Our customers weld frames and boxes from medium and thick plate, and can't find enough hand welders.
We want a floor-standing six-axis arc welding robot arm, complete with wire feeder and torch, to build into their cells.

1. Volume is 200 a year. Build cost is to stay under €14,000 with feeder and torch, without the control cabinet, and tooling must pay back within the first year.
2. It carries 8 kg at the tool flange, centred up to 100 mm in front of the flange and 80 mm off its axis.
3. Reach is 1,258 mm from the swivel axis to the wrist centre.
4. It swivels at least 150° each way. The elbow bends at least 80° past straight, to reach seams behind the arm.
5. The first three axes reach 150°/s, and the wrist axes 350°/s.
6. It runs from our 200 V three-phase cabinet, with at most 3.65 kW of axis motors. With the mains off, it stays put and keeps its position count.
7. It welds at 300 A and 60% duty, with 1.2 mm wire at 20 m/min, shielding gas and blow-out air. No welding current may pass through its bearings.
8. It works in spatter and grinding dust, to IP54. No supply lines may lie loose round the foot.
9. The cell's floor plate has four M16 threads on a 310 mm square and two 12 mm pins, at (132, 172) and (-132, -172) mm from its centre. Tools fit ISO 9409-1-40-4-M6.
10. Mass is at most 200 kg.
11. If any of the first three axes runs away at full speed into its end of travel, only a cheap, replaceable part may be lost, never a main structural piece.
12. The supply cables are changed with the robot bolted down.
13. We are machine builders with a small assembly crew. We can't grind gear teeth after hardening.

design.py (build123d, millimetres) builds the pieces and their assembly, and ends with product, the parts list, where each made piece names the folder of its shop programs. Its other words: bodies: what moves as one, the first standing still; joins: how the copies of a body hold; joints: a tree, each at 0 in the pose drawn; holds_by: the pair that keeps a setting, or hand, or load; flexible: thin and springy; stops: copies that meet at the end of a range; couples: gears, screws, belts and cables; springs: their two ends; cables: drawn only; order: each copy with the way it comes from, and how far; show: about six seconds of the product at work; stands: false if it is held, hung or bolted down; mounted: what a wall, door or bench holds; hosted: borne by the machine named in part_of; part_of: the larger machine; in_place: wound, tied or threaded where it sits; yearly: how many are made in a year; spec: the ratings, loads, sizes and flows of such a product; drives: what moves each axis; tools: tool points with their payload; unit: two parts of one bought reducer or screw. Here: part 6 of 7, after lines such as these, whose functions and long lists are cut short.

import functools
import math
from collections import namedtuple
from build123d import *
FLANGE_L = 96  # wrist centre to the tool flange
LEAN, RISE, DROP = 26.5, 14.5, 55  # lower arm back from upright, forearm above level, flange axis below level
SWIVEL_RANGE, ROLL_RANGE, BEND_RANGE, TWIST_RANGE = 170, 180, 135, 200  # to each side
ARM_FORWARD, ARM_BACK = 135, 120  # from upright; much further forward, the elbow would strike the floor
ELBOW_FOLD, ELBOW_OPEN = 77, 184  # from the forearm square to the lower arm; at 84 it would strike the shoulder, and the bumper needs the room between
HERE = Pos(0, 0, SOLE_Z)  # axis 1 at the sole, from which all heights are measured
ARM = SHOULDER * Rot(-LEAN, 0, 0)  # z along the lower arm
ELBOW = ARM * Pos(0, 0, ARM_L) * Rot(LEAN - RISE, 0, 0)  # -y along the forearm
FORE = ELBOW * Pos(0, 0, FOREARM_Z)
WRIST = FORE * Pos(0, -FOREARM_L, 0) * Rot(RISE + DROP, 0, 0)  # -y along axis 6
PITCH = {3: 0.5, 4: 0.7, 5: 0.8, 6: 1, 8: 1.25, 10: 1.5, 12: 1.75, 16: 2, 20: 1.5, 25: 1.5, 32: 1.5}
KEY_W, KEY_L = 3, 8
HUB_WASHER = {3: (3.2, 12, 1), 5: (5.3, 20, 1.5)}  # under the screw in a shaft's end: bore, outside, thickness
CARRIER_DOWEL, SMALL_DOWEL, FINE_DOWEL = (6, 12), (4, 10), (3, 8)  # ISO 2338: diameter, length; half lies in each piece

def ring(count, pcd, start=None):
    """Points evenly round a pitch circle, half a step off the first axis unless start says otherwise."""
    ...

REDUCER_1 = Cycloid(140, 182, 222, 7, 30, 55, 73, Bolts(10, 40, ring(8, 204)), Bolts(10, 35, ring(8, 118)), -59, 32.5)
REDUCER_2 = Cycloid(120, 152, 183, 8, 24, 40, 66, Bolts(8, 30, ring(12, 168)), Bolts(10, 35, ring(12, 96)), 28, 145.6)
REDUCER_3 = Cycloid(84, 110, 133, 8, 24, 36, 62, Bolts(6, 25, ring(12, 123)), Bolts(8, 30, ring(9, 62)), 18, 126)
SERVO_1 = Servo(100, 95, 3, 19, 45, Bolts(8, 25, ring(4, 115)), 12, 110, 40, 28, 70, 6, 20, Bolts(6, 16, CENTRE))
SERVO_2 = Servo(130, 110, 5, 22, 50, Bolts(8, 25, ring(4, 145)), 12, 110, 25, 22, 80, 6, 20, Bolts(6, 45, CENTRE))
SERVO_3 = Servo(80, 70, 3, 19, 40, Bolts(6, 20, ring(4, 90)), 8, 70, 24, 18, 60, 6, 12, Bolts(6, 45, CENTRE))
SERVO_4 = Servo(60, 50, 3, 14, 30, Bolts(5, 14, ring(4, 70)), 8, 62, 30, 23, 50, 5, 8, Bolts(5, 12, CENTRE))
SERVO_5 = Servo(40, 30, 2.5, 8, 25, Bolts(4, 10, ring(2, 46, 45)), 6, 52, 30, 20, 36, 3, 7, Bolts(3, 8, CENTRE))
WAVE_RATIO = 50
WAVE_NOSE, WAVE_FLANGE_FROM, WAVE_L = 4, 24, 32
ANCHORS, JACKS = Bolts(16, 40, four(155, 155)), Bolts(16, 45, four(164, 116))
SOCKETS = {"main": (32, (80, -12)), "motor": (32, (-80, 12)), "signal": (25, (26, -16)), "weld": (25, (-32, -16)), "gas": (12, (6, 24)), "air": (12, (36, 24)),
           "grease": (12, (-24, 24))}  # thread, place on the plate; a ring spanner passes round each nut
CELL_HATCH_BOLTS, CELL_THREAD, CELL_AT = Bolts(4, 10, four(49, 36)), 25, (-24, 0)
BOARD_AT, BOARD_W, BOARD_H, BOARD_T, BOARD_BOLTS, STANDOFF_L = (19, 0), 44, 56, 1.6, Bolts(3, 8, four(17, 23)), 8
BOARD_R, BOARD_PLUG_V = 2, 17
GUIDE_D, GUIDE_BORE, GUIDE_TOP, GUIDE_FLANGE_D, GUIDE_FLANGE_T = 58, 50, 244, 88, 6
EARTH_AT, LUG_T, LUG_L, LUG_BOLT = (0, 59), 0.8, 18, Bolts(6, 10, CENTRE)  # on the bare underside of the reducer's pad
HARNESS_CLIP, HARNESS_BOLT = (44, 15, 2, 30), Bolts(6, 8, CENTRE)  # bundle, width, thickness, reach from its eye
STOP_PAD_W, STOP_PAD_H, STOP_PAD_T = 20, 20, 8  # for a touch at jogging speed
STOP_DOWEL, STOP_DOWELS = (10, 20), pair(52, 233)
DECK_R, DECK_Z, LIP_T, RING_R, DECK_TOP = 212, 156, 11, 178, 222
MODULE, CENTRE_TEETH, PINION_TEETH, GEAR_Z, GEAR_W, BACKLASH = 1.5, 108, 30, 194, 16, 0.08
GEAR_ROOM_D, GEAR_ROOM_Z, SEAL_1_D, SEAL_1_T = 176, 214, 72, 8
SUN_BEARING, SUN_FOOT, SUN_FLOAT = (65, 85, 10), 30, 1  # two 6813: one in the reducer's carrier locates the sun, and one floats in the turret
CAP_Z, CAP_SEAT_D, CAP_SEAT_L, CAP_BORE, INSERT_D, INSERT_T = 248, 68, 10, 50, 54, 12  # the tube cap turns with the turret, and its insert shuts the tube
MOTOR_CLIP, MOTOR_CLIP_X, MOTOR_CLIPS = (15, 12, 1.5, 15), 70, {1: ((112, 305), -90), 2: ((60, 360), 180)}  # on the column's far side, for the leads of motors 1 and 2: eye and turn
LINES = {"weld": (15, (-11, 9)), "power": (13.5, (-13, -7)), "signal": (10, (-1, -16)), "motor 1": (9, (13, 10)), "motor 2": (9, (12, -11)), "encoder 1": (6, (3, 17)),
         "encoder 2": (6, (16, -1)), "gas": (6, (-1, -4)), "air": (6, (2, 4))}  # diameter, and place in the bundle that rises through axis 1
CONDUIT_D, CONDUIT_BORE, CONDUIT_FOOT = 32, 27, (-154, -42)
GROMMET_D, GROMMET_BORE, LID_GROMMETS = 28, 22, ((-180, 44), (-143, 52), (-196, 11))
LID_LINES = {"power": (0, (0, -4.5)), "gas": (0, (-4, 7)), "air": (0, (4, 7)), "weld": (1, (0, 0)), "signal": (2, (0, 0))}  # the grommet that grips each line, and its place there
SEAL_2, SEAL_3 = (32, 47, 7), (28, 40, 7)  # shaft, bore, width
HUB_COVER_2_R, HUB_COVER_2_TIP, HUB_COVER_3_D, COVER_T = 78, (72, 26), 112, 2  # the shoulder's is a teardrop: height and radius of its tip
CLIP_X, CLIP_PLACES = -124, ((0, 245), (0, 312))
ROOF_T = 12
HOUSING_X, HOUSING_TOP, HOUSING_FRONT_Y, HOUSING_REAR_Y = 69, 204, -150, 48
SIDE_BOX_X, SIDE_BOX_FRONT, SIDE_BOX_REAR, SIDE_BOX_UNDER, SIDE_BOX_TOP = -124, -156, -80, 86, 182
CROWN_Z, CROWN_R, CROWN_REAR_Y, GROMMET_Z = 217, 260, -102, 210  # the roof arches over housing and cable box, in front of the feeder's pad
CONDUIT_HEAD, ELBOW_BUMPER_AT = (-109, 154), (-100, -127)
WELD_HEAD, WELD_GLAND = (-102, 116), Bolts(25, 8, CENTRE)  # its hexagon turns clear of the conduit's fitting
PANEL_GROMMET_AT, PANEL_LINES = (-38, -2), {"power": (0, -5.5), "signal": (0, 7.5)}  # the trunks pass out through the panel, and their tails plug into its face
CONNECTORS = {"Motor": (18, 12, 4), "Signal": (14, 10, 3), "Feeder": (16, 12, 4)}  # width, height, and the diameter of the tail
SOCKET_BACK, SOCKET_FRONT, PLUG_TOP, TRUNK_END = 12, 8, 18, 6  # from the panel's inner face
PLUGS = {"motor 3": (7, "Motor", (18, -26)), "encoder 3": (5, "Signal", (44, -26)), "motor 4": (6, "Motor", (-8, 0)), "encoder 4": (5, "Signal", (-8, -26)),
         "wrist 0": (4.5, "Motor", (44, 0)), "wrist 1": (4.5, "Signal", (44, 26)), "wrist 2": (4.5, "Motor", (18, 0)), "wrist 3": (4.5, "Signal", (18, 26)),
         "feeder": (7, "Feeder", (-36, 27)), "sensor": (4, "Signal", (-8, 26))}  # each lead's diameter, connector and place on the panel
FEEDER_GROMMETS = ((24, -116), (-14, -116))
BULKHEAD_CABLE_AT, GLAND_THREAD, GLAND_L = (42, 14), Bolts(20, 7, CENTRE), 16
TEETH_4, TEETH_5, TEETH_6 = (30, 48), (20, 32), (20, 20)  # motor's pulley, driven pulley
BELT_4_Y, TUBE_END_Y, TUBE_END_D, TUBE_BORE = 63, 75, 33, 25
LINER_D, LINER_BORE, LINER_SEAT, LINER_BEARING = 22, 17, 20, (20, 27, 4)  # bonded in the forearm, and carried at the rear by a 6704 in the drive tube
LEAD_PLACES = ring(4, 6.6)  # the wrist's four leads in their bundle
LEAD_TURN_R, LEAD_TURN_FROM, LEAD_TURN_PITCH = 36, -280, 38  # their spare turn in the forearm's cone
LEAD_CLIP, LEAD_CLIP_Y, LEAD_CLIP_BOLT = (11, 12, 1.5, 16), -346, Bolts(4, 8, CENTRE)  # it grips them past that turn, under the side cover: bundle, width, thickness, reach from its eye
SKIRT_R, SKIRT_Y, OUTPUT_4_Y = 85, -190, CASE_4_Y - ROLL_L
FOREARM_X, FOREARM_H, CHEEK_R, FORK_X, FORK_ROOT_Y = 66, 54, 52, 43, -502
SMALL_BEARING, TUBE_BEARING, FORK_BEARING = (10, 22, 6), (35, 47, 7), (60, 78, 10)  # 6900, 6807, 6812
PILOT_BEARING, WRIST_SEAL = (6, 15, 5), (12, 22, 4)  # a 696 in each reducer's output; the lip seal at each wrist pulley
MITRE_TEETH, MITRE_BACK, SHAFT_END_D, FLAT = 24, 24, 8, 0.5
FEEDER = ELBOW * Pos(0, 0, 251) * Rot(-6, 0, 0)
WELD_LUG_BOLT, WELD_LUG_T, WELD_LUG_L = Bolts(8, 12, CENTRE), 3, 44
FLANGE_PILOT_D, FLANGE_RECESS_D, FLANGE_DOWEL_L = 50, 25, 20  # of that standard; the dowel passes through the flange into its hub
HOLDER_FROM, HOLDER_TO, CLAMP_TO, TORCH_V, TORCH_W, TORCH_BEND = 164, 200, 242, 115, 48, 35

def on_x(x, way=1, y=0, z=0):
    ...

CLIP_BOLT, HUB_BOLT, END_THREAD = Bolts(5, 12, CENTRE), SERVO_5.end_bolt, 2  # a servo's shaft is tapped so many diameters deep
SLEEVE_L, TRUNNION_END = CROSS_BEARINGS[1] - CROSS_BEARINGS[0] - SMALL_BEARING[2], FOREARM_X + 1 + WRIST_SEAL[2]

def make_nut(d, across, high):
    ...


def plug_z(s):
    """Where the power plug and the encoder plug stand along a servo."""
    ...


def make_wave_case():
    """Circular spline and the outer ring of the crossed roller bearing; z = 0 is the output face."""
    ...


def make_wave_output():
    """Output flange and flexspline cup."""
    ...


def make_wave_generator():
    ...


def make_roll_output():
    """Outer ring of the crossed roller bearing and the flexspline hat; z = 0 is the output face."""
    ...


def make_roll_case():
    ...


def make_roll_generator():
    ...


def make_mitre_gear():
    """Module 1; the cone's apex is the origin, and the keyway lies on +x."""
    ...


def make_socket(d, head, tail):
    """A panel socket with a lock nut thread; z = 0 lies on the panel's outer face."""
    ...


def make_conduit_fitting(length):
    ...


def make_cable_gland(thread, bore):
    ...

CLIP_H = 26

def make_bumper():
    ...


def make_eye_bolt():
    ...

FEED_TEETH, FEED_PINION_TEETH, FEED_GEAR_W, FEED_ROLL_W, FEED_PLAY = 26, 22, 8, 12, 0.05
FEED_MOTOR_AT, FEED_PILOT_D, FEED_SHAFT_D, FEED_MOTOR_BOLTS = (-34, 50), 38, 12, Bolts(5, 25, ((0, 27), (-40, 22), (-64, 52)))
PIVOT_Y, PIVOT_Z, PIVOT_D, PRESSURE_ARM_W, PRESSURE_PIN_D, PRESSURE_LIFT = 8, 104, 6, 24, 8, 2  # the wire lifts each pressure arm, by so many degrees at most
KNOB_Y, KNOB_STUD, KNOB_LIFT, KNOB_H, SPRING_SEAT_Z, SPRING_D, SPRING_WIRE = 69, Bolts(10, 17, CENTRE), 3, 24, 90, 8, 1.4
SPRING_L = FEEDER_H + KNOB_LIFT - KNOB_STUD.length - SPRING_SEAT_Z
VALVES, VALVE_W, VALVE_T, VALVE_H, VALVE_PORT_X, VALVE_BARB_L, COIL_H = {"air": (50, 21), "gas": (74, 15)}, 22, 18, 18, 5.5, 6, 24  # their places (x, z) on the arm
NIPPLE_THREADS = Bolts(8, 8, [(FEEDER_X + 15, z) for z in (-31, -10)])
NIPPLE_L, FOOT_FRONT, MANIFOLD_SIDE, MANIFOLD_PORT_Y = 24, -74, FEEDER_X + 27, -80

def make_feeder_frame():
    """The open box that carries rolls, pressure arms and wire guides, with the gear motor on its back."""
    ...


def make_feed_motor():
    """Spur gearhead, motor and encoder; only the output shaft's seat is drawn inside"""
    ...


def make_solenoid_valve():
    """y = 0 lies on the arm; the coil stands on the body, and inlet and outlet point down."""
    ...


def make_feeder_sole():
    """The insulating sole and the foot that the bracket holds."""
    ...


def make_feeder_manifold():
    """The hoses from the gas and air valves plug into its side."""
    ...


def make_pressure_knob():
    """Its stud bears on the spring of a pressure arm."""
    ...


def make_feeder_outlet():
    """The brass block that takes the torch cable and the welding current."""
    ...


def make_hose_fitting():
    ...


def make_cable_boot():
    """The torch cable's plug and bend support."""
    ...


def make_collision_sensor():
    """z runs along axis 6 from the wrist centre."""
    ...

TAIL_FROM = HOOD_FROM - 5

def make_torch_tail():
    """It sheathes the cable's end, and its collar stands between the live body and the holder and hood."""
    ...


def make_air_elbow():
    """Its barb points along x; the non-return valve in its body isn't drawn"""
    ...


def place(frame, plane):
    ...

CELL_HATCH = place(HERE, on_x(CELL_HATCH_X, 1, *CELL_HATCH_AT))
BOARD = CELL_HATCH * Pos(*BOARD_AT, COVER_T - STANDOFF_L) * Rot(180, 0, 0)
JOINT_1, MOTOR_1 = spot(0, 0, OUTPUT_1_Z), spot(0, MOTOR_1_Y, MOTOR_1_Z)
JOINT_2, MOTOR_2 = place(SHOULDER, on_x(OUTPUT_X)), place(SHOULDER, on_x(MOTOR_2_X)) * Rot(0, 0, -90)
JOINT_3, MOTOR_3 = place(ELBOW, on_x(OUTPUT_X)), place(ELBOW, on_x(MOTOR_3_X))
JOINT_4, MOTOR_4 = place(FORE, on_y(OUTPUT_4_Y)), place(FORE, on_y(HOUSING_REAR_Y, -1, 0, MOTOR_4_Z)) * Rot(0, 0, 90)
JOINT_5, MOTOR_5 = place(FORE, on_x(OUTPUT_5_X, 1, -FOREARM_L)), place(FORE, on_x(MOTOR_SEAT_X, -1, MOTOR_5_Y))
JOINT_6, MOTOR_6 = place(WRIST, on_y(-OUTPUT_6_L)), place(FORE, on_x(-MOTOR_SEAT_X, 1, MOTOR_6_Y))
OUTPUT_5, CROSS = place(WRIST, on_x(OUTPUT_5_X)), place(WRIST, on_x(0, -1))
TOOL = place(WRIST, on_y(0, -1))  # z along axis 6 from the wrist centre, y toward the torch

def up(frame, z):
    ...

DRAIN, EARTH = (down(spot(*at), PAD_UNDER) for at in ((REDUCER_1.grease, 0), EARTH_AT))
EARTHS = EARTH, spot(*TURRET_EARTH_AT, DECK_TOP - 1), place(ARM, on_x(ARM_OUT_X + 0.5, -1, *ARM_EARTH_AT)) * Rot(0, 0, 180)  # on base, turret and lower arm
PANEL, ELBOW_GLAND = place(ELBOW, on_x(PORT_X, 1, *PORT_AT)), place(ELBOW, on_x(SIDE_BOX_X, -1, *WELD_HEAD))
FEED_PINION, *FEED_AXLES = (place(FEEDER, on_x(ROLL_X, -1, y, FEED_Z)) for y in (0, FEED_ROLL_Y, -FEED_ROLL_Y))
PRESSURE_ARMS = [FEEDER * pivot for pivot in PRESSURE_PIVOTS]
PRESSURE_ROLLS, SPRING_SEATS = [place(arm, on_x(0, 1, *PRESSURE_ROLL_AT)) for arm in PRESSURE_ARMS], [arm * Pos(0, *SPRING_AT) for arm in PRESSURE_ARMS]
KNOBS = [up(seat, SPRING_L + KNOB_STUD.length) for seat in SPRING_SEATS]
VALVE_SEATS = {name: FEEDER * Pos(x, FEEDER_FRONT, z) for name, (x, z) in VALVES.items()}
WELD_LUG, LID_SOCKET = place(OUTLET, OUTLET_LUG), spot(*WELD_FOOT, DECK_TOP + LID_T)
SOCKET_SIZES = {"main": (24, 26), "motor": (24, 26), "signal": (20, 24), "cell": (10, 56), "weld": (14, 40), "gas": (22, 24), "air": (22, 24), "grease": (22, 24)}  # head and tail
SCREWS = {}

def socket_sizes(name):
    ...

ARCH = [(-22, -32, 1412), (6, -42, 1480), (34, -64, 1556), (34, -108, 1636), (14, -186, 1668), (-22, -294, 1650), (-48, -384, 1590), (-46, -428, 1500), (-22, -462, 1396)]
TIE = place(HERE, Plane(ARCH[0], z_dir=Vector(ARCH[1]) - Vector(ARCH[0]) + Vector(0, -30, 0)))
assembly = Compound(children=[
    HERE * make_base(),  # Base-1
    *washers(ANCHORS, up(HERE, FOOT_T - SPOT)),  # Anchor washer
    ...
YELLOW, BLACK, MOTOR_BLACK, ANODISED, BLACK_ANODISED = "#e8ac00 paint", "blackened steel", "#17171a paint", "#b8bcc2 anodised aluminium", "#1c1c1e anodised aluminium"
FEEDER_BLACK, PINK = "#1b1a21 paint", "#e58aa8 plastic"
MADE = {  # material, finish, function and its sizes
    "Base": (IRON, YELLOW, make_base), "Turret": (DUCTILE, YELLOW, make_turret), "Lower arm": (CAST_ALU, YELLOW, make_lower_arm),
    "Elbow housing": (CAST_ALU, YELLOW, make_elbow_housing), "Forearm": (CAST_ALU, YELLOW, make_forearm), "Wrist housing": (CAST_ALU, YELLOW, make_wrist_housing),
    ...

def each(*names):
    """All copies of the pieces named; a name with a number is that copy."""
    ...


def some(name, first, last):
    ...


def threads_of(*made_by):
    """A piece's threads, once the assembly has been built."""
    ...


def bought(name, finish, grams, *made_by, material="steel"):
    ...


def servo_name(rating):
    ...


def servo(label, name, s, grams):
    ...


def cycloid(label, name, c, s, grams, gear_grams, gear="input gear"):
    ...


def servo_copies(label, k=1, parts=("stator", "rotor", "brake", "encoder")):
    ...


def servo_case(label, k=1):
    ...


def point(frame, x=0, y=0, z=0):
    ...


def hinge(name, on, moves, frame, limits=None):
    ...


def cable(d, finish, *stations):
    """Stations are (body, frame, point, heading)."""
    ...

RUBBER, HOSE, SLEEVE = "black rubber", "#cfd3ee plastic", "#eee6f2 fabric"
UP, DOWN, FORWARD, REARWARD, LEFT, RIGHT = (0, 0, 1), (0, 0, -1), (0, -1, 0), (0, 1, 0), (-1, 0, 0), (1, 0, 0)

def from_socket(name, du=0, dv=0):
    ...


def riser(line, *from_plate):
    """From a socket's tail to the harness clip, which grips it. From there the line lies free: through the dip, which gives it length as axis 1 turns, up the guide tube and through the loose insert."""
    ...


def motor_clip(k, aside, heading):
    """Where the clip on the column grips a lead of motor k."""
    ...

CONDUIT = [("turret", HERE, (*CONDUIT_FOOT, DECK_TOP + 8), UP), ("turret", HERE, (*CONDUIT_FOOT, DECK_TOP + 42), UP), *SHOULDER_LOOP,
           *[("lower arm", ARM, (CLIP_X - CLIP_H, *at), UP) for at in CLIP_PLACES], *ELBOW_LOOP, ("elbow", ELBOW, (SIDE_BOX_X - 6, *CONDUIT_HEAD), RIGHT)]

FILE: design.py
CORES = {"power": (-6, 0), "signal": (7.5, 0), "gas": (2, 9.5), "air": (2, -9.5)}  # where each line lies in the conduit
BESIDE_CLIP = 28  # the welding lead is tied on so far behind the conduit's clips


def in_conduit(name):
    across, along = CORES[name]
    for body, frame, at, heading in [*CONDUIT, ("elbow", ELBOW, (SIDE_BOX_X + 14, *CONDUIT_HEAD), RIGHT)]:
        side = Vector(heading).cross(Vector(REARWARD)).normalized()
        yield body, frame, tuple(Vector(at) + side * across + side.cross(Vector(heading)).normalized() * along), heading


def through_lid(line, heading=DOWN):
    grommet, (du, dv) = LID_LINES[line]
    x, y = LID_GROMMETS[grommet]
    return "turret", HERE, (x + du, y + dv, DECK_TOP + 1), heading


def trunk(line, from_plate, in_base, arch, in_box):
    """Up the guide tube, over the cable guard, down through the lid's grommet, which grips it, and on through the conduit."""
    return [*riser(line, from_plate, in_base), arch, through_lid(line), in_box, *in_conduit(line)]


def through_panel(line, du=0, dv=0, z=TRUNK_END):
    (u, v), (at_u, at_v) = PANEL_GROMMET_AT, PANEL_LINES[line]
    return "elbow", PANEL, (u + at_u + du, v + at_v + dv, z), UP


def tail(name, angle, crest):
    """The cores of one lead, from their place round the trunk's end to their plug."""
    _, kind, at = PLUGS[name]
    d = CONNECTORS[kind][2]
    return cable(d, RUBBER, through_panel("signal" if kind == "Signal" else "power", *ring(1, 2 * d, angle)[0]), crest, ("elbow", PANEL, (*at, PLUG_TOP), DOWN))


def lead(name, *stations):
    """It begins at the back of its socket in the plug panel."""
    d, _, at = PLUGS[name]
    return cable(d, RUBBER, ("elbow", PANEL, (*at, -SOCKET_BACK), DOWN), *stations)


def plug(body, frame, s, which, heading):
    """The end of a line on a servo's power plug (0) or encoder plug (1); it arrives along the heading."""
    high = min(s.plug, 13) if which else s.plug
    centre, half = Vector(0, (s.encoder_d if which else s.side) / 2 + high / 2, plug_z(s)[which]), high / 2 if heading[1] else 0.65 * high + 1
    return body, frame, tuple(centre - Vector(heading) * half), heading


# The middle line of the wrist's leads: through the bulkhead's gland, round under the belt cover, forward through the liner of axis 4, once round the forearm's cone and into the clip
WRIST_BUNDLE = [("elbow", (BULKHEAD_CABLE_AT[0], y, BULKHEAD_CABLE_AT[1]), REARWARD) for y in (HOUSING_REAR_Y - 10, TUBE_END_Y - 4)] + [
    ("elbow", (BULKHEAD_CABLE_AT[0] / 2, TUBE_END_Y + 17, BULKHEAD_CABLE_AT[1] / 2), (-BULKHEAD_CABLE_AT[0], 0, -BULKHEAD_CABLE_AT[1])), ("elbow", (0, TUBE_END_Y - 4, 0), FORWARD),
    ("forearm", (0, OUTPUT_4_Y - LINER_SEAT - 4, 0), FORWARD), ("forearm", (1, -253, -11), (0.3, -0.9, -1)), ("forearm", (21, -270, -21), (1, -0.6, 0.2)),
    *[("forearm", (u, LEAD_TURN_FROM - LEAD_TURN_PITCH * k / 8, v), (-v, -LEAD_TURN_PITCH / math.tau, u)) for k, (u, v) in enumerate(ring(8, 2 * LEAD_TURN_R, 0)[:6])],
    ("forearm", (0, -322, -41), (0.9, -1, -0.1)), ("forearm", (30, -355, -34), (1, -0.5, 0.5)), *[("forearm", (FOREARM_X - LEAD_CLIP[0] / 2, LEAD_CLIP_Y - LEAD_CLIP[3], z), UP) for z in (-4, 4)]]


def in_wrist_bundle(k):
    (du, dv), side, came = LEAD_PLACES[k], Vector(RIGHT), Vector(REARWARD)
    for body, at, heading in WRIST_BUNDLE:
        ahead = Vector(heading).normalized()
        side, came = side - (came + ahead) * (side.dot(ahead) / (1 + came.dot(ahead))), ahead
        yield body, FORE, tuple(Vector(at) + side * du + side.cross(ahead) * dv), heading


def to_wrist(k, frame, which, in_elbow, *in_forearm):
    return lead(f"wrist {k}", in_elbow, *in_wrist_bundle(k), *in_forearm, plug("forearm", frame, SERVO_5, which, LEFT))


def to_feeder(grommet, du=0, dv=0):
    x, y = FEEDER_GROMMETS[grommet]
    return "elbow", ELBOW, (x + du, y + dv, GROMMET_Z - ROOF_T / 2), UP

def valve_port(name, side, heading):
    """The inlet (1) or outlet (-1) of the gas or air valve."""
    return "elbow", VALVE_SEATS[name], (side * VALVE_PORT_X, VALVE_T / 2, -VALVE_H / 2 - VALVE_BARB_L), heading


FEED_MOTOR_PLUG = 87, FEED_MOTOR_AT[0] - 28, FEED_MOTOR_AT[1]


def along_sleeve(shift=0):
    points = [Vector(p) for p in ARCH] + [Vector(point(WRIST, 0, -TAIL_FROM, TORCH_V)) - HERE.position]
    stations = [("elbow", TIE, (shift, 0, 0), UP)] + [("elbow" if k < 5 else "tool", HERE, tuple(at + Vector(shift, 0, 0)), tuple(after - before)) for k, (before, at, after) in enumerate(zip(points, points[1:], points[2:]))]
    return stations + [("tool", WRIST, (shift, -TAIL_FROM, TORCH_V), FORWARD)]


REDUCER_1_NAME, MOTOR_1_RATING = "hollow cycloidal reducer size 50C, 32.5:1, 490 Nm", "1 kW 4.8 Nm 4000 rpm, shaft oil seal,"
product = {
    "name": "Six-axis arc welding robot",
    "yearly": 200,
    "stands": False,
    "part_of": "welding cell, on whose floor plate it stands and into which its anchor screws go",
    "mounted": each("Base", "Anchor screw"),
    "pieces": {
        **{name: {"folder": name.lower().replace(" ", "_"), "material": material, "finish": finish, **threads_of(*how)} for name, (material, finish, *how) in MADE.items()},
        **{name: {"bought": size, "finish": "zinc steel" if "7380" in size or "4017" in size or name in ("Lid screw", "Guard screw", "Wrist case screw", "Side cover screw", "Earth screw") else BLACK} for name, (size, _) in SCREWS.items()},
        "Anchor screw": {"bought": f"ISO4762 M{ANCHORS.d}x{ANCHORS.length}", "finish": BLACK, "hosted": True}, "Anchor washer": {"bought": "ISO7089 M16"}, "Jack nut": {"bought": "ISO4032 M16", "finish": "zinc steel"}, "Standoff": {"bought": "STANDOFF M3x8"}, "Dowel": {"bought": f"ISO2338 6x{FLANGE_DOWEL_L}"},
        **{f"{name} dowel": {"bought": f"ISO2338 {d}x{length}"} for names, (d, length) in (
            (("Stop",), STOP_DOWEL), (("Bulkhead", "Stem", "Saddle", "Torch"), SMALL_DOWEL), (("Sensor",), FINE_DOWEL)) for name in names},
        **{name: bought(f"hardened and ground diamond dowel pin {d} s6 x {length}", "steel", grams) for name, (d, length), grams in (
            ("Carrier dowel", CARRIER_DOWEL, 2.2), ("Roll dowel", SMALL_DOWEL, 0.8), ("Adapter dowel", SMALL_DOWEL, 0.8), ("Wrist dowel", FINE_DOWEL, 0.4), ("Sensor diamond pin", FINE_DOWEL, 0.4), ("Stop diamond pin", STOP_DOWEL, 10),
            *[(f"{name} diamond pin", SMALL_DOWEL, 0.8) for name in ("Bulkhead", "Stem", "Saddle", "Torch")])},
        "Carrier 2 washer": {"bought": "ISO7089 M10"}, "Carrier 3 washer": {"bought": "ISO7089 M8"},
        "Stop pad": bought(f"urethane pad {STOP_PAD_W} x {STOP_PAD_H} x {STOP_PAD_T}, 90 Shore A", "#ecd59a plastic", 4, material="TPU"),
        "Tube O-ring": {"bought": f"ORING {GUIDE_D - 4}x2.5"},
        **{f"{part} {k} O-ring": {"bought": f"ORING {bore}x2.5"} for k, c in ((1, REDUCER_1), (2, REDUCER_2), (3, REDUCER_3)) for part, bore in (("Case", c.body - 4), ("Carrier", c.output - 9))},
        **{f"{name} bearing {which} ring": {"bought": f"BEARING {size}"} for name, size in (("Small", 6900), ("Pilot", 696)) for which in ("inner", "outer")},
        **{f"{name} bearing {which} ring": bought(f"ball bearing {size} {d} x {outside} x {width}", "chrome", grams) for which in ("inner", "outer") for name, size, (d, outside, width), grams in (
            ("Tube", "6807-2RS C3", TUBE_BEARING, 14), ("Fork", "6812-2RS", FORK_BEARING, 52), ("Sun", "6813-2Z", SUN_BEARING, 63), ("Liner", "6704-2Z", LINER_BEARING, 3))},
        "Shaft circlip": {**bought("circlip DIN 471 10 x 1", BLACK, 0.4, material="spring steel"), "flexible": True}, "Bore circlip": {**bought("circlip DIN 472 22 x 1", BLACK, 1.1, material="spring steel"), "flexible": True},
        "Wave circlip": {**bought("circlip DIN 471 8 x 0.8", BLACK, 0.2, material="spring steel"), "flexible": True}, "Pulley circlip": {**bought("circlip DIN 471 33 x 1.5", BLACK, 3.7, material="spring steel"), "flexible": True},
        "Liner snap ring": {**bought("snap ring SB 27 for a bore, 1.2 thick, without lugs", BLACK, 1.1, material="spring steel"), "flexible": True},
        "Key": bought(f"parallel key DIN 6885 A {KEY_W} x {KEY_W} x {KEY_L}", "steel", 0.5), "Spacer sleeve": bought(f"spacer sleeve 10 x 13 x {SLEEVE_L}", "steel", 12),
        **{name: bought(f"shaft end washer M{d}, {HUB_WASHER[d][1]} x {HUB_WASHER[d][2]}", "zinc steel", grams) for name, d, grams in (("Hub washer", HUB_BOLT.d, 0.8), ("Pulley 30 washer", SERVO_4.end_bolt.d, 3.4))},
        **{name: bought(f"pulley HTD 3M-9, {teeth} teeth, {kind}, bore {bore} with keyway", ANODISED, grams, material="aluminium") for name, teeth, kind, bore, grams in (
            ("Pulley 20", TEETH_6[0], "flanged, with hub", SERVO_5.shaft, 10), ("Cross pulley", TEETH_6[1], "plain", SHAFT_END_D, 5), ("Pulley 32", TEETH_5[1], "plain", SHAFT_END_D, 17),
            ("Pulley 30", TEETH_4[0], "flanged, with hub", SERVO_4.shaft, 25), ("Pulley 48", TEETH_4[1], "with hub", TUBE_END_D, 23))},
        **{name: bought(f"rotary shaft seal NBR {d} x {bore} x {width}", RUBBER, grams, material="rubber NBR") for name, (d, bore, width), grams in (
            ("Tube seal", (GUIDE_D, SEAL_1_D, SEAL_1_T), 15), ("Input seal 2", SEAL_2, 15), ("Input seal 3", SEAL_3, 15), ("Wrist seal", WRIST_SEAL, 2))},
        "Tube insert": bought(f"split cable separator {INSERT_D} x {INSERT_T} for nine sliding lines", "black plastic", 22, material="TPU"),
        "Main socket": bought("circular panel socket M32, 400 V, 7 poles of 35 A and 4 of 10 A", "zinc steel", 110, make_socket, *socket_sizes("main")),
        "Motor socket": bought("circular panel socket M32, 400 V, 4 poles of 23 A and 22 of 10 A", "zinc steel", 110, make_socket, *socket_sizes("motor")),
        "Signal socket": bought("circular panel socket M25, 48 poles, 50 V 3 A", "zinc steel", 70, make_socket, *socket_sizes("signal")),
        "Cell holder": bought("panel cell holder M25 with lithium cell ER17505 3.6 V", "black plastic", 50, make_socket, *socket_sizes("cell"), material="PA6"),
        "Welding socket": bought("insulated welding panel socket 50-70, 500 A", "black plastic", 120, make_socket, *socket_sizes("weld"), material="brass"),
        "Hose coupling": bought("self-closing bulkhead coupling M12 for 6 mm hose", "brass", 30, make_socket, *socket_sizes("gas"), material="brass"),
        **{f"Lock nut M{d}": bought(f"lock nut M{d} x 1.5", "zinc steel", grams, make_nut, d, across, 5) for d, across, grams in ((32, 38, 18), (25, 30, 12), (12, 17, 5))},
        "Lower conduit fitting": bought("fitting M32 x 1.5 for 32 mm conduit, long", "#3c3842 plastic", 35, make_conduit_fitting, 40, material="PA6"),
        "Upper conduit fitting": bought("fitting M32 x 1.5 for 32 mm conduit, short", "black plastic", 18, make_conduit_fitting, 12, material="PA6"),
        "Cable gland": bought("cable gland M20 x 1.5 with a split seal for four cables", "zinc steel", 30, make_cable_gland, GLAND_THREAD, 13, material="brass"),
        "Welding gland": bought("cable gland M25 x 1.5 for 11 to 17 mm", "black plastic", 16, make_cable_gland, WELD_GLAND, LINES["weld"][0], material="PA6"),
        "Welding lug": bought("crimp lug M8 for 70 mm2", "copper", 45, material="copper"),
        **{f"{kind} lead {half}": bought(f"latching coded panel connector, {rating}", "black plastic", grams, material="PA6") for half in ("socket", "plug") for kind, rating, grams in (
            ("Motor", "6 poles, 600 V 15 A", 5), ("Signal", "8 poles, 50 V 3 A", 2), ("Feeder", "10 poles, 250 V 5 A", 4))},
        "Conduit clip": bought("holder for 32 mm conduit", "#6a6c7c plastic", 10, material="PA6"),
        "Elbow grommet": bought(f"cable grommet 28 x 22 for a wall of {ROOF_T}", RUBBER, 5, material="rubber NBR"),
        **{f"{name} grommet": bought(f"split strain-relief grommet 28 for a wall of 2, gripping {lines}", RUBBER, 6, material="rubber NBR") for name, lines in (
            ("Lid", "13.5, 6 and 6"), ("Welding", "15"), ("Signal", "10"), ("Panel", "13.5 and 10"))},
        "Earth lug": bought("ring terminal M6 for 4 mm2 earth wire", "zinc steel", 2, material="copper"),
        **{f"{name} clip": bought(f"rubber-lined cable clamp {bundle} x {wide} with an M{bolt.d} eye", "zinc steel", grams) for name, (bundle, wide, *_), bolt, grams in (
            ("Harness", HARNESS_CLIP, HARNESS_BOLT, 24), ("Motor lead", MOTOR_CLIP, CLIP_BOLT, 6), ("Lead", LEAD_CLIP, LEAD_CLIP_BOLT, 5))},
        "Bumper": bought("urethane bumper 40 x 20, 90 Shore A, with M8 stud", "#ecd59a plastic", 45, make_bumper, material="TPU"), "Eye bolt": bought("eye bolt M8, grade 8, for 800 kg", "zinc steel", 60, make_eye_bolt),
        "Motor 1 oil seal": bought(servo_name(MOTOR_1_RATING), RUBBER, 10, material="rubber NBR"), "Draw bolt seal": bought("bonded seal washer M6, 6.7 x 11 x 1, steel with an NBR lip", "zinc steel", 0.4),
        **servo("Motor 1", MOTOR_1_RATING, SERVO_1, 5200), **servo("Motor 2", "1.5 kW 5.7 Nm 4500 rpm", SERVO_2, 7000), **servo("Motor 3", "750 W 2.4 Nm 4500 rpm", SERVO_3, 2900),
        **servo("Motor 4", "200 W 0.64 Nm 6000 rpm, tapped flange,", SERVO_4, 1400), **servo("Wrist motor", "100 W 0.32 Nm 6000 rpm", SERVO_5, 650),
        **cycloid("Reducer 1", REDUCER_1_NAME, REDUCER_1, SERVO_1, 14600, 800, "sun"), "Reducer 1 sun bearing": bought(REDUCER_1_NAME, "chrome", 126),
        **cycloid("Reducer 2", "cycloidal reducer size 60N, 145.6:1, 600 Nm", REDUCER_2, SERVO_2, 8900, 280), **cycloid("Reducer 3", "cycloidal reducer size 25N, 126:1, 245 Nm", REDUCER_3, SERVO_3, 3800, 170),
        **{f"Reducer 4 {part}": bought("hollow strain wave reducer unit size 25, 50:1, 39 Nm", "steel", grams, make) for part, grams, make in (("case", 650, make_roll_case), ("output", 800, make_roll_output), ("wave generator", 450, make_roll_generator))},
        **{name: bought("strain wave reducer unit size 17, 50:1, 21 Nm", finish, grams, make) for name, finish, grams, make in
           (("Wrist reducer case", BLACK, 400, make_wave_case), ("Wrist reducer output", "steel", 190, make_wave_output), ("Wrist wave generator", "steel", 90, make_wave_generator))},
        "Mitre gear": bought("hardened stock mitre gear, module 1, 24 teeth, bore 8", BLACK, 28, make_mitre_gear), "Mitre shim": bought("shim ring DIN 988 10 x 13 x 1", "steel", 0.4),
        **{f"Belt {k}": bought(f"toothed belt HTD {length}-3M-9", RUBBER, round(length / 45), material="rubber CR") for k, length in ((4, 237), (5, 378), (6, 492))},
        "Collision sensor": bought("torch collision sensor 24 V with break contact", "aluminium", 420, make_collision_sensor, material="aluminium"),
        **{name: bought("robot MIG torch 350 A, 35 degree neck, with cable", finish, grams, *how, material=material) for name, finish, material, grams, *how in (
            ("Torch body", "copper", "copper", 450), ("Torch tail", "#eee6f2 plastic", "PA6", 120, make_torch_tail), ("Torch neck", "#24222c plastic", "copper", 150), ("Torch collar", "white plastic", "PTFE", 35),
            ("Nozzle holder", "brass", "brass", 130), ("Nozzle", "chrome", "copper", 150), ("Contact tip", "copper", "copper", 60))},
        **{name: bought("four-roll wire feeder 48 V 100 W, 25 m/min, with gear motor and encoder", finish, grams, *how, material=material) for name, finish, material, grams, *how in (
            ("Feeder frame", FEEDER_BLACK, "aluminium", 1400, make_feeder_frame), ("Feeder sole", PINK, "phenolic laminate", 250, make_feeder_sole), ("Feeder window", "clear", "PC", 45),
            ("Feed motor", MOTOR_BLACK, "steel", 1450, make_feed_motor), ("Feed pinion", "steel", "steel", 85), ("Feed roll", "steel", "steel", 180), ("Feed axle", "steel", "steel", 28),
            ("Pressure arm", "#4a4c5c paint", "aluminium", 50), ("Pressure roll", "steel", "steel", 105), ("Pivot pin", "steel", "steel", 15), ("Roll pin", "steel", "steel", 9),
            ("Centre guide", "brass", "brass", 10), ("End guide", "brass", "brass", 6), ("Valve arm", FEEDER_BLACK, "steel", 90), ("Feeder manifold", FEEDER_BLACK, "aluminium", 50, make_feeder_manifold),
            ("Feeder outlet", "brass", "brass", 270, make_feeder_outlet), ("Outlet shield", PINK, "phenolic laminate", 14))},
        "Solenoid valve": bought("solenoid valve 2/2, 24 V 4 W, 8 bar, for 6 mm hose", MOTOR_BLACK, 85, make_solenoid_valve, material="brass"),
        "Pressure spring": bought(f"compression spring {SPRING_WIRE} x {SPRING_D}, 15 N/mm, 28.5 mm free", "zinc steel", 3, material="spring steel"),
        "Air elbow": bought("swivel elbow M8 with non-return valve, for 6 mm hose", "brass", 18, make_air_elbow, material="brass"),
        "Cable boot": bought("torch cable plug with bend support", "#23222e plastic", 200, make_cable_boot, material="PA6"),
        "Pressure knob": bought("fluted knob 24 with M10 steel stud", "#3a3a48 plastic", 25, make_pressure_knob, material="PA6"),
        **{name: bought("hose nipple M8 for 6 mm hose", "brass", 18, make_hose_fitting, material="brass") for name in ("Hose fitting", "Drain fitting")}},
    "bodies": {
        "base": ["Base-1"],
        "turret": each("Turret", "Reducer 1 case", "Reducer 1 main bearing", "Case 1 O-ring", "Case 1 screw", "Sun bearing outer ring", "Tube seal", "Tube cap", "Tube insert", *servo_case("Motor 1"), "Motor 1 oil seal", "Motor 1 screw", "Stop pin", "Stop pin screw", "Turret grease plug", "Eye bolt",
                       "Bumper-1", "Bumper-2", "Box lid", "Lid screw", "Lower conduit fitting", "Lock nut M32-3", "Welding socket-2", "Lock nut M25-4", "Lid grommet", "Welding grommet", "Signal grommet", "Cable guard", "Guard screw", "Earth lug-2", "Earth screw-2", "Motor lead clip", "Motor clip screw",
                       "Reducer 2 case", "Reducer 2 main bearing", "Case 2 O-ring", "Case 2 screw", "Input seal 2", *servo_case("Motor 2"), "Motor 2 screw"),
        "sun": each("Reducer 1 sun", "Centre gear", "Centre gear screw", "Sun bearing inner ring"),
        "rotor 1": each("Motor 1 rotor", "Pinion", "End washer", "Pinion screw"),
        "rotor 2": each("Motor 2 rotor", "Reducer 2 input gear", "Draw bolt seal-1", "Draw bolt-1"),
        "lower arm": each("Lower arm", "Reducer 2 carrier", "Carrier 2 O-ring", "Carrier 2 washer", "Carrier 2 screw", "Reducer 3 carrier", "Carrier 3 O-ring", "Carrier 3 washer", "Carrier 3 screw", *some("Carrier dowel", 2, 3), "Arm grease plug",
                          "Shoulder cover", "Shoulder cover screw", "Elbow cover", "Elbow cover screw", "Conduit clip", "Clip screw", "Earth lug-3", "Earth screw-3", "Bumper-4"),
        "elbow": each("Elbow housing", "Reducer 3 case", "Reducer 3 main bearing", "Case 3 O-ring", "Case 3 screw", "Input seal 3", *servo_case("Motor 3"), "Motor 3 screw", "Motor cover", "Motor cover screw",
                      "Elbow grease plug", "Upper conduit fitting", "Elbow grommet", "Bumper-3", "Reducer 4 case", "Case 4 screw", "Bulkhead", "Bulkhead screw", "Cable gland", "Tube bearing outer ring",
                      "Bulkhead dowel", "Bulkhead diamond pin", "Tube shroud", "Welding gland", "Elbow hatch", "Hatch screw", "Welding lug", "Welding lug screw",
                      "Plug panel", "Panel screw", "Panel grommet", *[f"{kind} lead {half}" for kind in CONNECTORS for half in ("socket", "plug")],
                      *servo_case("Motor 4"), "Motor 4 screw", "Belt 4", "Belt cover", "Belt cover screw", "Feeder bracket", "Bracket screw", "Feeder sole", "Feeder manifold", "Feeder frame", "Sole screw", "Feeder window", "Window screw",
                      "Feed motor", "Feed motor screw", "Feed axle", "Pivot pin", "Centre guide", "End guide", "Valve arm", "Valve arm screw", "Solenoid valve", "Valve screw", "Outlet shield",
                      "Feeder outlet", "Hose fitting", "Cable boot", "Feeder bolt"),
        "feed pinion": each("Feed pinion"),
        **{f"{name.lower()} {k}": [f"{part}-{k}" for part in (name, *more)] for k in (1, 2) for name, *more in (("Feed roll",), ("Pressure arm", "Roll pin", "Pressure spring"), ("Pressure roll",), ("Pressure knob",))},
        "rotor 3": each("Motor 3 rotor", "Reducer 3 input gear", "Draw bolt seal-2", "Draw bolt-2"),
        "input 4": each("Reducer 4 wave generator", "Drive tube", "Drive tube screw", "Tube bearing inner ring", "Liner bearing outer ring", "Liner snap ring", "Pulley 48", "Pulley circlip", "Key-5"),
        "rotor 4": each("Motor 4 rotor", "Pulley 30", "Pulley 30 washer", "Pulley 30 screw"),
        "forearm": each("Forearm", "Reducer 4 output", "Output 4 screw", "Roll dowel", "Cable liner", "Lead clip", "Lead clip screw", "Liner bearing inner ring", "Motor plate", "Motor plate screw", *servo_case("Wrist motor"), *servo_case("Wrist motor", 2), "Wrist motor screw", "Belt 5", "Belt 6",
                        "Side cover", "Side cover screw", "Wrist reducer case-1", "Input cover-1", *some("Wrist case screw", 1, 6), "Small bearing outer ring-1", "Bore circlip-1", "Wrist seal-1", "Fork bearing outer ring", "Bearing retainer", "Retainer screw"),
        "input 5": each("Wrist wave generator-1", "Input shaft 5", "Small bearing inner ring-1", "Pilot bearing inner ring-1", "Shaft circlip-1", "Wave circlip-1", "Pulley 32", "Key-1", "Hub washer-3", "Hub screw-3"),
        "rotor 5": each("Wrist motor rotor-1", "Pulley 20-1", "Hub washer-1", "Hub screw-1"),
        "rotor 6": each("Wrist motor rotor-2", "Pulley 20-2", "Hub washer-2", "Hub screw-2"),
        "wrist": each("Wrist housing", "Wrist reducer output-1", "Wrist output screw", "Wrist reducer case-2", "Input cover-2", *some("Wrist case screw", 7, 12), *some("Small bearing outer ring", 2, 4),
                      "Pilot bearing outer ring-1", "Bore circlip-2", "Wrist dowel-1", "Wrist grease plug", "Trunnion", "Trunnion screw", "Wrist seal-2", "Fork bearing inner ring"),
        "cross shaft": each("Cross shaft", "Mitre shim", "Spacer sleeve", "Mitre gear-1", "Cross pulley", *some("Small bearing inner ring", 3, 4), *some("Key", 3, 4), *some("Hub washer", 4, 5), *some("Hub screw", 4, 5)),
        "input 6": each("Wrist wave generator-2", "Input shaft 6", "Small bearing inner ring-2", "Pilot bearing inner ring-2", "Shaft circlip-2", "Wave circlip-2", "Mitre gear-2", "Key-2", "Hub washer-6", "Hub screw-6"),
        "tool": each("Wrist reducer output-2", "Pilot bearing outer ring-2", "Wrist dowel-2", "Flange hub", "Flange output screw", "Tool flange", "Flange rim screw", "Dowel", "Sensor dowel", "Stem dowel", "Saddle dowel", "Torch dowel",
                     "Flange adapter", "Flange screw", "Adapter dowel", "Torch bracket", "Adapter screw", "Sensor diamond pin", "Stem diamond pin", "Saddle diamond pin", "Torch diamond pin", "Air elbow", "Collision sensor", "Sensor screw", "Torch holder", "Holder screw", "Pointer",
                     "Torch saddle", "Saddle screw", "Torch body", "Torch tail", "Torch neck", "Torch collar", "Nozzle holder", "Nozzle", "Contact tip", "Clamp cap", "Clamp screw", "Torch hood", "Right hood screw", "Left hood screw")},
    # Screws go in with thread locker, grease plugs and nipples with thread sealant. Liquid gasket lies under the carriers' faces, motor 1, the trunnion, the hatches and the covers,
    # the base's bottom cover among them, and sealant closes the elbow's grommets round their cables. None of these films is drawn or listed
    "joins": [
        ["Tube insert-1", "Tube cap-1", "snap"],
        *[join for kind in CONNECTORS for socket, plugged in zip(each(f"{kind} lead socket"), each(f"{kind} lead plug")) for join in ([socket, "Plug panel-1", "snap"], [plugged, socket, "snap"])],
        *[[grommet, f"{wall}-1", "snap"] for names, wall in ((("Lid", "Welding", "Signal"), "Box lid"), (("Elbow",), "Elbow housing"), (("Panel",), "Plug panel")) for name in names for grommet in each(f"{name} grommet")],
        ["Wrist wave generator-1", "Input shaft 5-1", "glue"], ["Wrist wave generator-2", "Input shaft 6-1", "glue"],  # the flat drives, a circlip takes the end thrust, and retaining compound fills the play
        ["Pulley 48-1", "Drive tube-1", "glue"], ["Pulley circlip-1", "Drive tube-1", "snap"],  # the key drives, the circlip holds the pulley endwise, and retaining compound fills the play
        ["Liner bearing outer ring-1", "Drive tube-1", "glue"], ["Liner snap ring-1", "Drive tube-1", "snap"],  # retaining compound keeps the ring from creeping in the warm tube, and the snap ring from walking
        *[[f"{kind} circlip-{k}", seat, "snap"] for k in (1, 2) for kind, seat in (("Shaft", f"Input shaft {k + 4}-1"), ("Wave", f"Input shaft {k + 4}-1"), ("Bore", f"Input cover-{k}"))],
        ["Outlet shield-1", "Feeder frame-1", "glue"], ["Cable liner-1", "Forearm-1", "glue"], ["Tube shroud-1", "Elbow housing-1", "glue"], *[[pad, "Stop block-1", "glue"] for pad in each("Stop pad")], *[[standoff, "Battery hatch-1", "press"] for standoff in each("Standoff")],
        *[[a, b, "press"] for a, b in (
            ("Tube seal-1", "Turret-1"), ("Tube cap-1", "Turret-1"), ("Input seal 2-1", "Turret-1"), ("Input seal 3-1", "Elbow housing-1"), ("Wrist seal-1", "Input cover-1"), ("Wrist seal-2", "Trunnion-1"),
            ("Sun bearing inner ring-1", "Reducer 1 sun-1"), ("Tube bearing inner ring-1", "Drive tube-1"),
            ("Fork bearing inner ring-1", "Trunnion-1"), ("Small bearing outer ring-3", "Trunnion-1"),
            *[(f"{name} bearing inner ring-{k}", f"Input shaft {k + 4}-1") for name in ("Small", "Pilot") for k in (1, 2)],
            ("Dowel-1", "Tool flange-1"), *[(f"Roll pin-{k}", f"Pressure arm-{k}") for k in (1, 2)], ("Adapter dowel-1", "Flange adapter-1"), ("Roll dowel-1", "Forearm-1"), *[(f"Carrier dowel-{k}", f"Reducer {k} carrier-1") for k in (1, 2, 3)], *[(f"Wrist dowel-{k}", f"Wrist reducer output-{k}") for k in (1, 2)],
            ("Sensor dowel-1", "Collision sensor-1"), ("Sensor diamond pin-1", "Torch bracket-1"), ("Stem dowel-1", "Collision sensor-1"), ("Stem diamond pin-1", "Torch holder-1"),
            *[(dowel, f"{seat}-1") for name, seat in (("Stop", "Base"), ("Bulkhead", "Elbow housing"), ("Saddle", "Torch holder"), ("Torch", "Torch saddle"))
              for dowel in each(f"{name} dowel", f"{name} diamond pin")])]],
    # The ranges are the controller's. Just past each end axes 2 and 3 meet a urethane bumper, and axis 1 a pad on the stop block's tongue, which bends in a crash and is then changed.
    # Where ranges combine, the controller also keeps the torch off the arm, and both off the turret and the floor.
    "joints": [
        hinge("swivel", "base", "turret", JOINT_1, [-SWIVEL_RANGE, SWIVEL_RANGE]),
        hinge("shoulder", "turret", "lower arm", JOINT_2, [LEAN - ARM_BACK, LEAN + ARM_FORWARD]),
        hinge("elbow", "lower arm", "elbow", JOINT_3, [RISE - LEAN - ELBOW_OPEN, RISE - LEAN + ELBOW_FOLD]),
        hinge("roll", "elbow", "forearm", JOINT_4, [-ROLL_RANGE, ROLL_RANGE]),
        hinge("bend", "forearm", "wrist", JOINT_5, [-RISE - DROP - BEND_RANGE, -RISE - DROP + BEND_RANGE]),
        hinge("twist", "wrist", "tool", JOINT_6, [-TWIST_RANGE, TWIST_RANGE]),
        hinge("sun", "turret", "sun", up(JOINT_1, 52)), hinge("rotor 1", "turret", "rotor 1", MOTOR_1), hinge("rotor 2", "turret", "rotor 2", MOTOR_2), hinge("rotor 3", "elbow", "rotor 3", MOTOR_3),
        hinge("input 4", "elbow", "input 4", up(JOINT_4, 44)), hinge("rotor 4", "elbow", "rotor 4", MOTOR_4), hinge("input 5", "forearm", "input 5", up(JOINT_5, WAVE_L + 4)), hinge("rotor 5", "forearm", "rotor 5", MOTOR_5),
        hinge("input 6", "wrist", "input 6", up(JOINT_6, WAVE_L + 4)), hinge("cross shaft", "wrist", "cross shaft", up(CROSS, 45)), hinge("rotor 6", "forearm", "rotor 6", MOTOR_6),
        hinge("feed", "elbow", "feed pinion", up(FEED_PINION, -10)),
        *[joint for k, axle, arm, roll, knob in zip((1, 2), FEED_AXLES, PRESSURE_ARMS, PRESSURE_ROLLS, KNOBS) for joint in (
            hinge(f"feed roll {k}", "elbow", f"feed roll {k}", up(axle, 12)), hinge(f"pressure arm {k}", "elbow", f"pressure arm {k}", place(arm, on_x(0)), [0, PRESSURE_LIFT]),
            hinge(f"pressure roll {k}", f"pressure arm {k}", f"pressure roll {k}", roll),
            {**hinge(f"pressure knob {k}", "elbow", f"pressure knob {k}", up(knob, -8), [-360, 720]), "type": "screw", "pitch": PITCH[KNOB_STUD.d], "holds_by": [f"Pressure spring-{k}", f"Pressure knob-{k}"]})]],
    "stops": [{"joint": f"pressure arm {k}", "at": at, "between": between} for k in (1, 2) for at, between in ((0, [f"Pressure roll-{k}", f"Feed roll-{k}"]), (PRESSURE_LIFT, [f"Pressure arm-{k}", "Feeder frame-1"]))],
    # Each spring presses its arm with 22 to 90 N as the knob is set, and the roll presses the wire 2.2 times as hard. The wire itself is left out
    "springs": [{"copy": f"Pressure spring-{k}", "from": [f"pressure arm {k}", point(seat)], "to": [f"pressure knob {k}", point(seat, z=SPRING_L)]} for k, seat in enumerate(SPRING_SEATS, 1)],
    "couples": [
        *[couple for k in (1, 2) for couple in (
            {"follows": f"feed roll {k}", "drive": "feed", "ratio": -FEED_PINION_TEETH / FEED_TEETH, "between": [f"Feed roll-{k}", "Feed pinion-1"]},
            {"follows": f"pressure roll {k}", "drive": f"feed roll {k}", "between": [f"Pressure roll-{k}", f"Feed roll-{k}"], "friction": True})],
        {"follows": "sun", "drive": "swivel", "ratio": -REDUCER_1.ratio, "between": ["Reducer 1 sun-1", "Reducer 1 carrier-1"], "unit": True},
        {"follows": "rotor 1", "drive": "sun", "ratio": -CENTRE_TEETH / PINION_TEETH, "between": ["Pinion-1", "Centre gear-1"]},
        {"follows": "rotor 2", "drive": "shoulder", "ratio": REDUCER_2.ratio, "between": ["Reducer 2 input gear-1", "Reducer 2 carrier-1"], "unit": True},
        {"follows": "rotor 3", "drive": "elbow", "ratio": -REDUCER_3.ratio, "between": ["Reducer 3 input gear-1", "Reducer 3 carrier-1"], "unit": True},
        {"follows": "input 4", "drive": "roll", "ratio": -WAVE_RATIO, "between": ["Reducer 4 wave generator-1", "Reducer 4 output-1"], "unit": True},
        {"follows": "rotor 4", "drive": "input 4", "between": ["Pulley 30-1", "Pulley 48-1"], "belt": "Belt 4-1"},
        {"follows": "input 5", "drive": "bend", "ratio": -WAVE_RATIO, "between": ["Wrist wave generator-1", "Wrist reducer output-1"], "unit": True},
        {"follows": "rotor 5", "drive": "input 5", "between": ["Pulley 20-1", "Pulley 32-1"], "belt": "Belt 5-1"},
        {"follows": "input 6", "drive": "twist", "ratio": -WAVE_RATIO, "between": ["Wrist wave generator-2", "Wrist reducer output-2"], "unit": True},
        {"follows": "cross shaft", "drive": "input 6", "ratio": 1, "between": ["Mitre gear-1", "Mitre gear-2"]},
        {"follows": "rotor 6", "drive": "cross shaft", "between": ["Pulley 20-2", "Cross pulley-1"], "belt": "Belt 6-1"}],  # rotor 6 also turns once with each turn of the bend, which the controller adds
    "drives": [  # no more than the motor's torque through its gearing at 80%, nor than the reducer's rating
        {"joint": "swivel", "by": servo_copies("Motor 1")[:2], "rated": 440, "peak": 1200, "speed": 200, "brake": True},
        {"joint": "shoulder", "by": servo_copies("Motor 2")[:2], "rated": 600, "peak": 1500, "speed": 180, "brake": True},
        {"joint": "elbow", "by": servo_copies("Motor 3")[:2], "rated": 240, "peak": 600, "speed": 200, "brake": True},
        {"joint": "roll", "by": servo_copies("Motor 4")[:2], "rated": 36, "peak": 98, "speed": 400, "brake": True},
        {"joint": "bend", "by": servo_copies("Wrist motor")[:2], "rated": 20, "peak": 44, "speed": 400, "brake": True},
        {"joint": "twist", "by": servo_copies("Wrist motor", 2)[:2], "rated": 12, "peak": 36, "speed": 600, "brake": True, "with": "bend"},
        {"joint": "feed", "by": ["Feed motor-1", "Feed pinion-1"], "rated": 3, "peak": 6, "speed": 1440}],  # 25 m of wire a minute
    "tools": [{"on": "Tool flange-1", "at": point(TOOL, z=FLANGE_L), "payload_kg": 8}],
    # Supply rails; all come from the controller and the welding source, which stand apart, to the sockets on the connector plate:
    #   200 V three-phase from six servo drives. Main socket, 35 A poles: motor 1 7 A (20 peak), motor 2 9 A (23).
    #     Motor socket, 23 A poles: motor 3 4.4 A (15); its 10 A poles: motor 4 1.6 A (5), wrist motors 1 A (3.5) each
    #   24 V 4 A from the brake relays, 10 A poles of both sockets: the six brakes, in the motors' power leads; the stop buttons and the gate open the drives' contactors and this rail
    #   5 V 1.2 A with six serial pairs, signal socket: the encoders; 3.6 V 0.7 mA from the cell holder through the battery board keeps their count while the mains is off
    #   48 V 4 A from the feeder drive and 24 V 0.5 A for its valves, motor socket; 24 V 20 mA loop of the collision sensor, signal socket, to the stop circuit
    #   350 A at 60% duty, welding socket: 70 mm2 cable to the socket in the box lid and on, outside the conduit, to the lug on the feeder's outlet; then the torch cable to the contact tip; it returns through the work
    #   protective earth, main and motor sockets: a lead to the base's earth screw, and a core to each motor's frame, which earths the link whose bare seat it is bolted to; the lower arm has no motor, so a lead from the turret earths it
    # Breaker and fuses are in the controller, and the cell's fuse is on the battery board. Each motor's thermal protector reports with its encoder, and its drive limits the current.
    # Feeder and torch are live: the feeder's sole and the torch's saddle and tail keep the welding current out of the robot and its bearings.
    # Motors 1 and 2 have leads of their own. The power trunk (26 cores) and the signal trunk (13 pairs) pass out through the plug panel under the elbow's hatch,
    # where their ten tails plug into the sockets of the other leads. A wrist lead is changed by itself: its motor plug passes the liner and the split gland.
    # The lines of axes 1 and 4 are robot cable for 360 degrees of twist a metre. Nothing grips them for 620 or more across axis 1, and for 700 across axis 4.
    # The trunks have in-line plugs under the box lid; they are drawn unbroken, and the cable ties are left out
    "cables": [
        cable(LINES["motor 1"][0], RUBBER, *riser("motor 1", from_socket("main", -4, -5), ("base", HERE, (46, 195, 71), (-1, -0.8, -0.2))), ("turret", HERE, (51, -10, 360), (1, -0.3, 0.4)), ("turret", HERE, (138, 11, 313), (0.1, 1, -0.8)),
              ("turret", HERE, (104, 64, 300), (-1, 1, 0.3)), motor_clip(1, 3, REARWARD), ("turret", HERE, (80, 168, 317), REARWARD), ("turret", HERE, (40, 210, 317), LEFT), plug("turret", MOTOR_1, SERVO_1, 0, FORWARD)),
        cable(LINES["encoder 1"][0], RUBBER, *riser("encoder 1", from_socket("signal", -5, -3), ("base", HERE, (12, 196, 75), (-0.3, -1, -0.1))), ("turret", HERE, (52, 2, 368), (1, -0.2, 0.2)), ("turret", HERE, (120, 26, 328), (0, 1, -0.8)),
              ("turret", HERE, (96, 74, 315), (-0.8, 1, 0.3)), motor_clip(1, -4.5, REARWARD), ("turret", HERE, (77, 164, 354), (-0.2, 0.3, 1)), plug("turret", MOTOR_1, SERVO_1, 1, LEFT)),

        cable(LINES["motor 2"][0], RUBBER, *riser("motor 2", from_socket("main", -4, 5), ("base", HERE, (41, 196, 56), (-1, -0.9, -0.4))), ("turret", HERE, (58, -37, 348), (1, -0.3, 0)), ("turret", HERE, (126, 16, 257), (-0.4, 1, -0.2)),
              ("turret", HERE, (84, 73, 312), (-0.2, 0.1, 1)), motor_clip(2, 3, FORWARD), ("turret", HERE, (89, 19, 431), (0.3, -1, 0.8)), plug("turret", MOTOR_2, SERVO_2, 0, LEFT)),
        cable(LINES["encoder 2"][0], RUBBER, *riser("encoder 2", from_socket("signal", 3, 3), ("base", HERE, (27, 197, 64), (-0.3, -1, -0.4))), ("turret", HERE, (55, -17, 331), (1, -0.3, -0.1)), ("turret", HERE, (98, 26, 257), (-0.3, 1, -0.2)),
              ("turret", HERE, (80, 80, 311), (0, 0.2, 1)), motor_clip(2, -4.5, FORWARD), ("turret", HERE, (122, 18, 431), (0.5, -1, 0.3)), plug("turret", MOTOR_2, SERVO_2, 1, LEFT)),
        cable(LINES["power"][0], RUBBER, *trunk("power", from_socket("motor"), ("base", HERE, (-47, 194, 47), (1, -0.4, 0)), ("turret", HERE, (-113, 0, 352), (-1, 0, -0.1)), ("turret", HERE, (-164, 2, 178), (0.4, -1, 0))),
              ("elbow", ELBOW, (-16, -125, 143), (1, -0.1, 0.1)), through_panel("power", z=-SOCKET_BACK), through_panel("power")),
        cable(LINES["signal"][0], RUBBER, *trunk("signal", from_socket("signal", -4, 5), ("base", HERE, (10, 199, 50), (-0.3, -1, -0.6)), ("turret", HERE, (-97, -11, 347), (-1, 0.1, -0.2)), ("turret", HERE, (-173, -20, 178), (0.7, -1, 0.2))),
              ("elbow", ELBOW, (-13, -98, 168), (1, 0, -0.3)), through_panel("signal", z=-SOCKET_BACK), through_panel("signal")),
        cable(3.6, "#6fae1e plastic", from_socket("main", 6), ("base", HERE, (61, 197, 48), (-0.6, -1, -0.5)), ("base", HERE, (28, 119, 62), (-0.9, -1, 0.8)), ("base", EARTH, (0, -LUG_L, 3), REARWARD)),  # protective earth
        # The lower arm's earth lead is tied on in front of the conduit
        cable(3.6, "#6fae1e plastic", ("turret", EARTHS[1], (0, -LUG_L, 3), FORWARD), ("turret", HERE, (-138, -66, 290), (-0.4, -0.3, 1)), ("turret", HERE, (-206, -127, 431), (-0.2, -0.1, 1)),
              ("lower arm", ARM, (-176, -2, 58), (0.5, 0.4, 1)), ("lower arm", ARM, (-186, -22, 120), (-0.1, -0.2, 1)), ("lower arm", EARTHS[2], (0, -LUG_L, 3), REARWARD)),
        cable(6, HOSE, from_socket("grease"), ("base", HERE, (-44, 150, 22), (-0.2, -1, -0.2)), ("base", HERE, (-56, 40, 15), (-0.1, -1, 0.3)), ("base", DRAIN, (0, 0, NIPPLE_L), DOWN)),  # it fills reducer 1
        cable(3, "red plastic", ("base", CELL_HATCH, (*CELL_AT, COVER_T - SOCKET_SIZES["cell"][1]), DOWN), ("base", HERE, (46, 200, 84), (0.2, 1, 0.5)), ("base", BOARD, (0, -BOARD_PLUG_V, 24), DOWN), ("base", BOARD, (0, -BOARD_PLUG_V, BOARD_T), DOWN)),
        cable(4, RUBBER, ("base", BOARD, (0, BOARD_PLUG_V, BOARD_T), UP), ("base", BOARD, (0, BOARD_PLUG_V, 20), UP), ("base", HERE, (57, 219, 59), (-1, 0, 0.5)), (*from_socket("signal", 5, -4)[:3], UP)),
        cable(CONDUIT_D, "#141418 plastic", *CONDUIT),
        tail("motor 3", -72, ("elbow", PANEL, (-11, -22, 43), (1, -0.1, 0.3))), tail("motor 4", 0, ("elbow", PANEL, (-23, -4, 34), (1, 0.3, 0.1))), tail("feeder", 144, ("elbow", PANEL, (-40, 4, 47), (0.2, 1, 0.3))),
        tail("wrist 0", -144, ("elbow", PANEL, (-7, -7, 43), (1, 0.4, 0))), tail("wrist 2", 72, ("elbow", PANEL, (-7, -2, 41), (1, -0.3, -0.2))),
        tail("encoder 3", -18, ("elbow", PANEL, (6, -10, 33), (1, 0, 0.5))), tail("encoder 4", -90, ("elbow", PANEL, (-28, -18, 41), (0.6, -1, -0.1))), tail("sensor", 54, ("elbow", PANEL, (-19, 15, 33), (1, 1, 0))),
        tail("wrist 1", -162, ("elbow", PANEL, (2, 13, 44), (1, 0.3, 0.1))), tail("wrist 3", 126, ("elbow", PANEL, (-11, 18, 40), (1, 0.3, 0.1))),
        lead("motor 3", ("elbow", ELBOW, (30, -57, 95), (-0.4, 0.2, -1)), ("elbow", ELBOW, (35, -45, 65), (0.5, 0.7, -1)), plug("elbow", MOTOR_3, SERVO_3, 0, RIGHT)),
        lead("encoder 3", ("elbow", ELBOW, (35, -24, 92), (-0.2, 0.5, -1)), ("elbow", ELBOW, (37, -2, 63), (0.4, 1, -0.8)), ("elbow", ELBOW, (80, 35, 46), (1, -0.1, -0.2)), plug("elbow", MOTOR_3, SERVO_3, 1, LEFT)),
        lead("motor 4", ("elbow", ELBOW, (-9, -83, 166), (-1, 0.5, 0.4)), ("elbow", ELBOW, (-37, -38, 166), (0, 1, -0.3)), plug("elbow", MOTOR_4, SERVO_4, 0, DOWN)),
        lead("encoder 4", ("elbow", ELBOW, (0, -93, 141), (-1, 0.1, 0.6)), plug("elbow", MOTOR_4, SERVO_4, 1, DOWN)),
        to_wrist(0, MOTOR_6, 0, ("elbow", ELBOW, (45, 10, 118), (0.5, 1, -0.2)), ("forearm", FORE, (0, -343, 23), (-1, 0, -0.3))),
        to_wrist(1, MOTOR_6, 1, ("elbow", ELBOW, (33, -7, 140), (0.1, 1, -1)), ("forearm", FORE, (47, -360, 22), (-1, -0.3, 0.2))),
        to_wrist(2, MOTOR_5, 0, ("elbow", ELBOW, (30, -17, 123), (0.1, 1, -0.4)), ("forearm", FORE, (45, -393, 28), (-0.7, -1, 0.1)), ("forearm", FORE, (26, -417, 0), (-0.2, -0.4, -1))),
        to_wrist(3, MOTOR_5, 1, ("elbow", ELBOW, (36, -15, 138), (-0.1, 0.8, -1)), ("forearm", FORE, (10, -385, 40), (-1, -0.4, -0.2)), ("forearm", FORE, (-28, -414, 1), (-0.3, -0.6, -1))),
        cable(LINES["weld"][0], RUBBER, *riser("weld", from_socket("weld"), ("base", HERE, (-22, 189, 69), (0.4, -1, -0.3))), ("turret", HERE, (-75, 24, 356), (-1, 0.3, 0.1)), ("turret", HERE, (-150, 57, 289), (-0.1, 0.1, -1)),
              through_lid("weld", (0, -0.25, -1)), ("turret", LID_SOCKET, (0, SOCKETS["weld"][0] / 2 - 2, 6 - SOCKET_SIZES["weld"][1]), FORWARD)),
        # The arm's welding lead is tied behind the conduit, where it lies in free air
        cable(LINES["weld"][0], RUBBER, ("turret", LID_SOCKET, (0, 0, SOCKET_SIZES["weld"][0] - 3), UP), ("turret", HERE, (-149, -20, 295), (-0.2, -0.3, 1)), ("turret", HERE, (-194, -84, 438), (-0.2, -0.1, 1)), ("lower arm", ARM, (-168, 39, 46), (0.9, 0.2, 1)),
              *[("lower arm", ARM, (CLIP_X - CLIP_H + 4, y + BESIDE_CLIP, z), UP) for y, z in CLIP_PLACES], ("lower arm", ARM, (-140, 29, 443), (-0.6, 0.2, 1)), ("elbow", HERE, (-224, 109, 1042), (-0.4, -0.3, 1)),
              ("elbow", ELBOW, (-226, -70, 117), (0.9, -0.3, 1)), ("elbow", ELBOW_GLAND, (0, 0, GLAND_L), DOWN), ("elbow", ELBOW_GLAND, (0, 0, -16), DOWN), ("elbow", ELBOW, (-35, -106, 139), (1, -0.3, 0.9)), to_feeder(1),
              ("elbow", WELD_LUG, (0, -WELD_LUG_L, 8), REARWARD)),
        *[cable(LINES[name][0], RUBBER, *trunk(name, from_socket(name), *route), in_elbow, to_feeder(0, -4, dv), ("elbow", VALVE_SEATS[name], (-4, -14, -44), (0.8, 0.5, 1)),
                valve_port(name, 1, UP)) for name, dv, in_elbow, *route in (
            ("gas", -4, ("elbow", ELBOW, (-15, -122, 163), (1, 0, 0.3)), ("base", HERE, (-2, 194, 44), (-0.1, -1, 0.2)), ("turret", HERE, (-90, 10, 355), (-1, 0.2, -0.1)), ("turret", HERE, (-169, -3, 170), (0, -1, 0.4))),
            ("air", 4, ("elbow", ELBOW, (-25, -123, 154), (1, 0.1, 0.1)), ("base", HERE, (21, 199, 45), (-0.6, -1, 0.3)), ("turret", HERE, (-88, 17, 361), (-1, 0.3, -0.2)), ("turret", HERE, (-158, -3, 169), (0.1, -1, 0.1))))],
        *[cable(LINES[name][0], RUBBER, valve_port(name, -1, DOWN), ("elbow", FEEDER, (VALVES[name][0] - 30, MANIFOLD_PORT_Y - 1, z - 3), LEFT), ("elbow", FEEDER, (MANIFOLD_SIDE - 4, MANIFOLD_PORT_Y, z), LEFT))
          for name, (_, z) in zip(("gas", "air"), NIPPLE_THREADS.points)],
        lead("feeder", to_feeder(0, 5, 3), ("elbow", FEEDER, (62, -124, -14), (1, 0, 0.7)), ("elbow", FEEDER, (102, -104, 28), (0, 0.6, 1)), ("elbow", FEEDER, FEED_MOTOR_PLUG, REARWARD)),
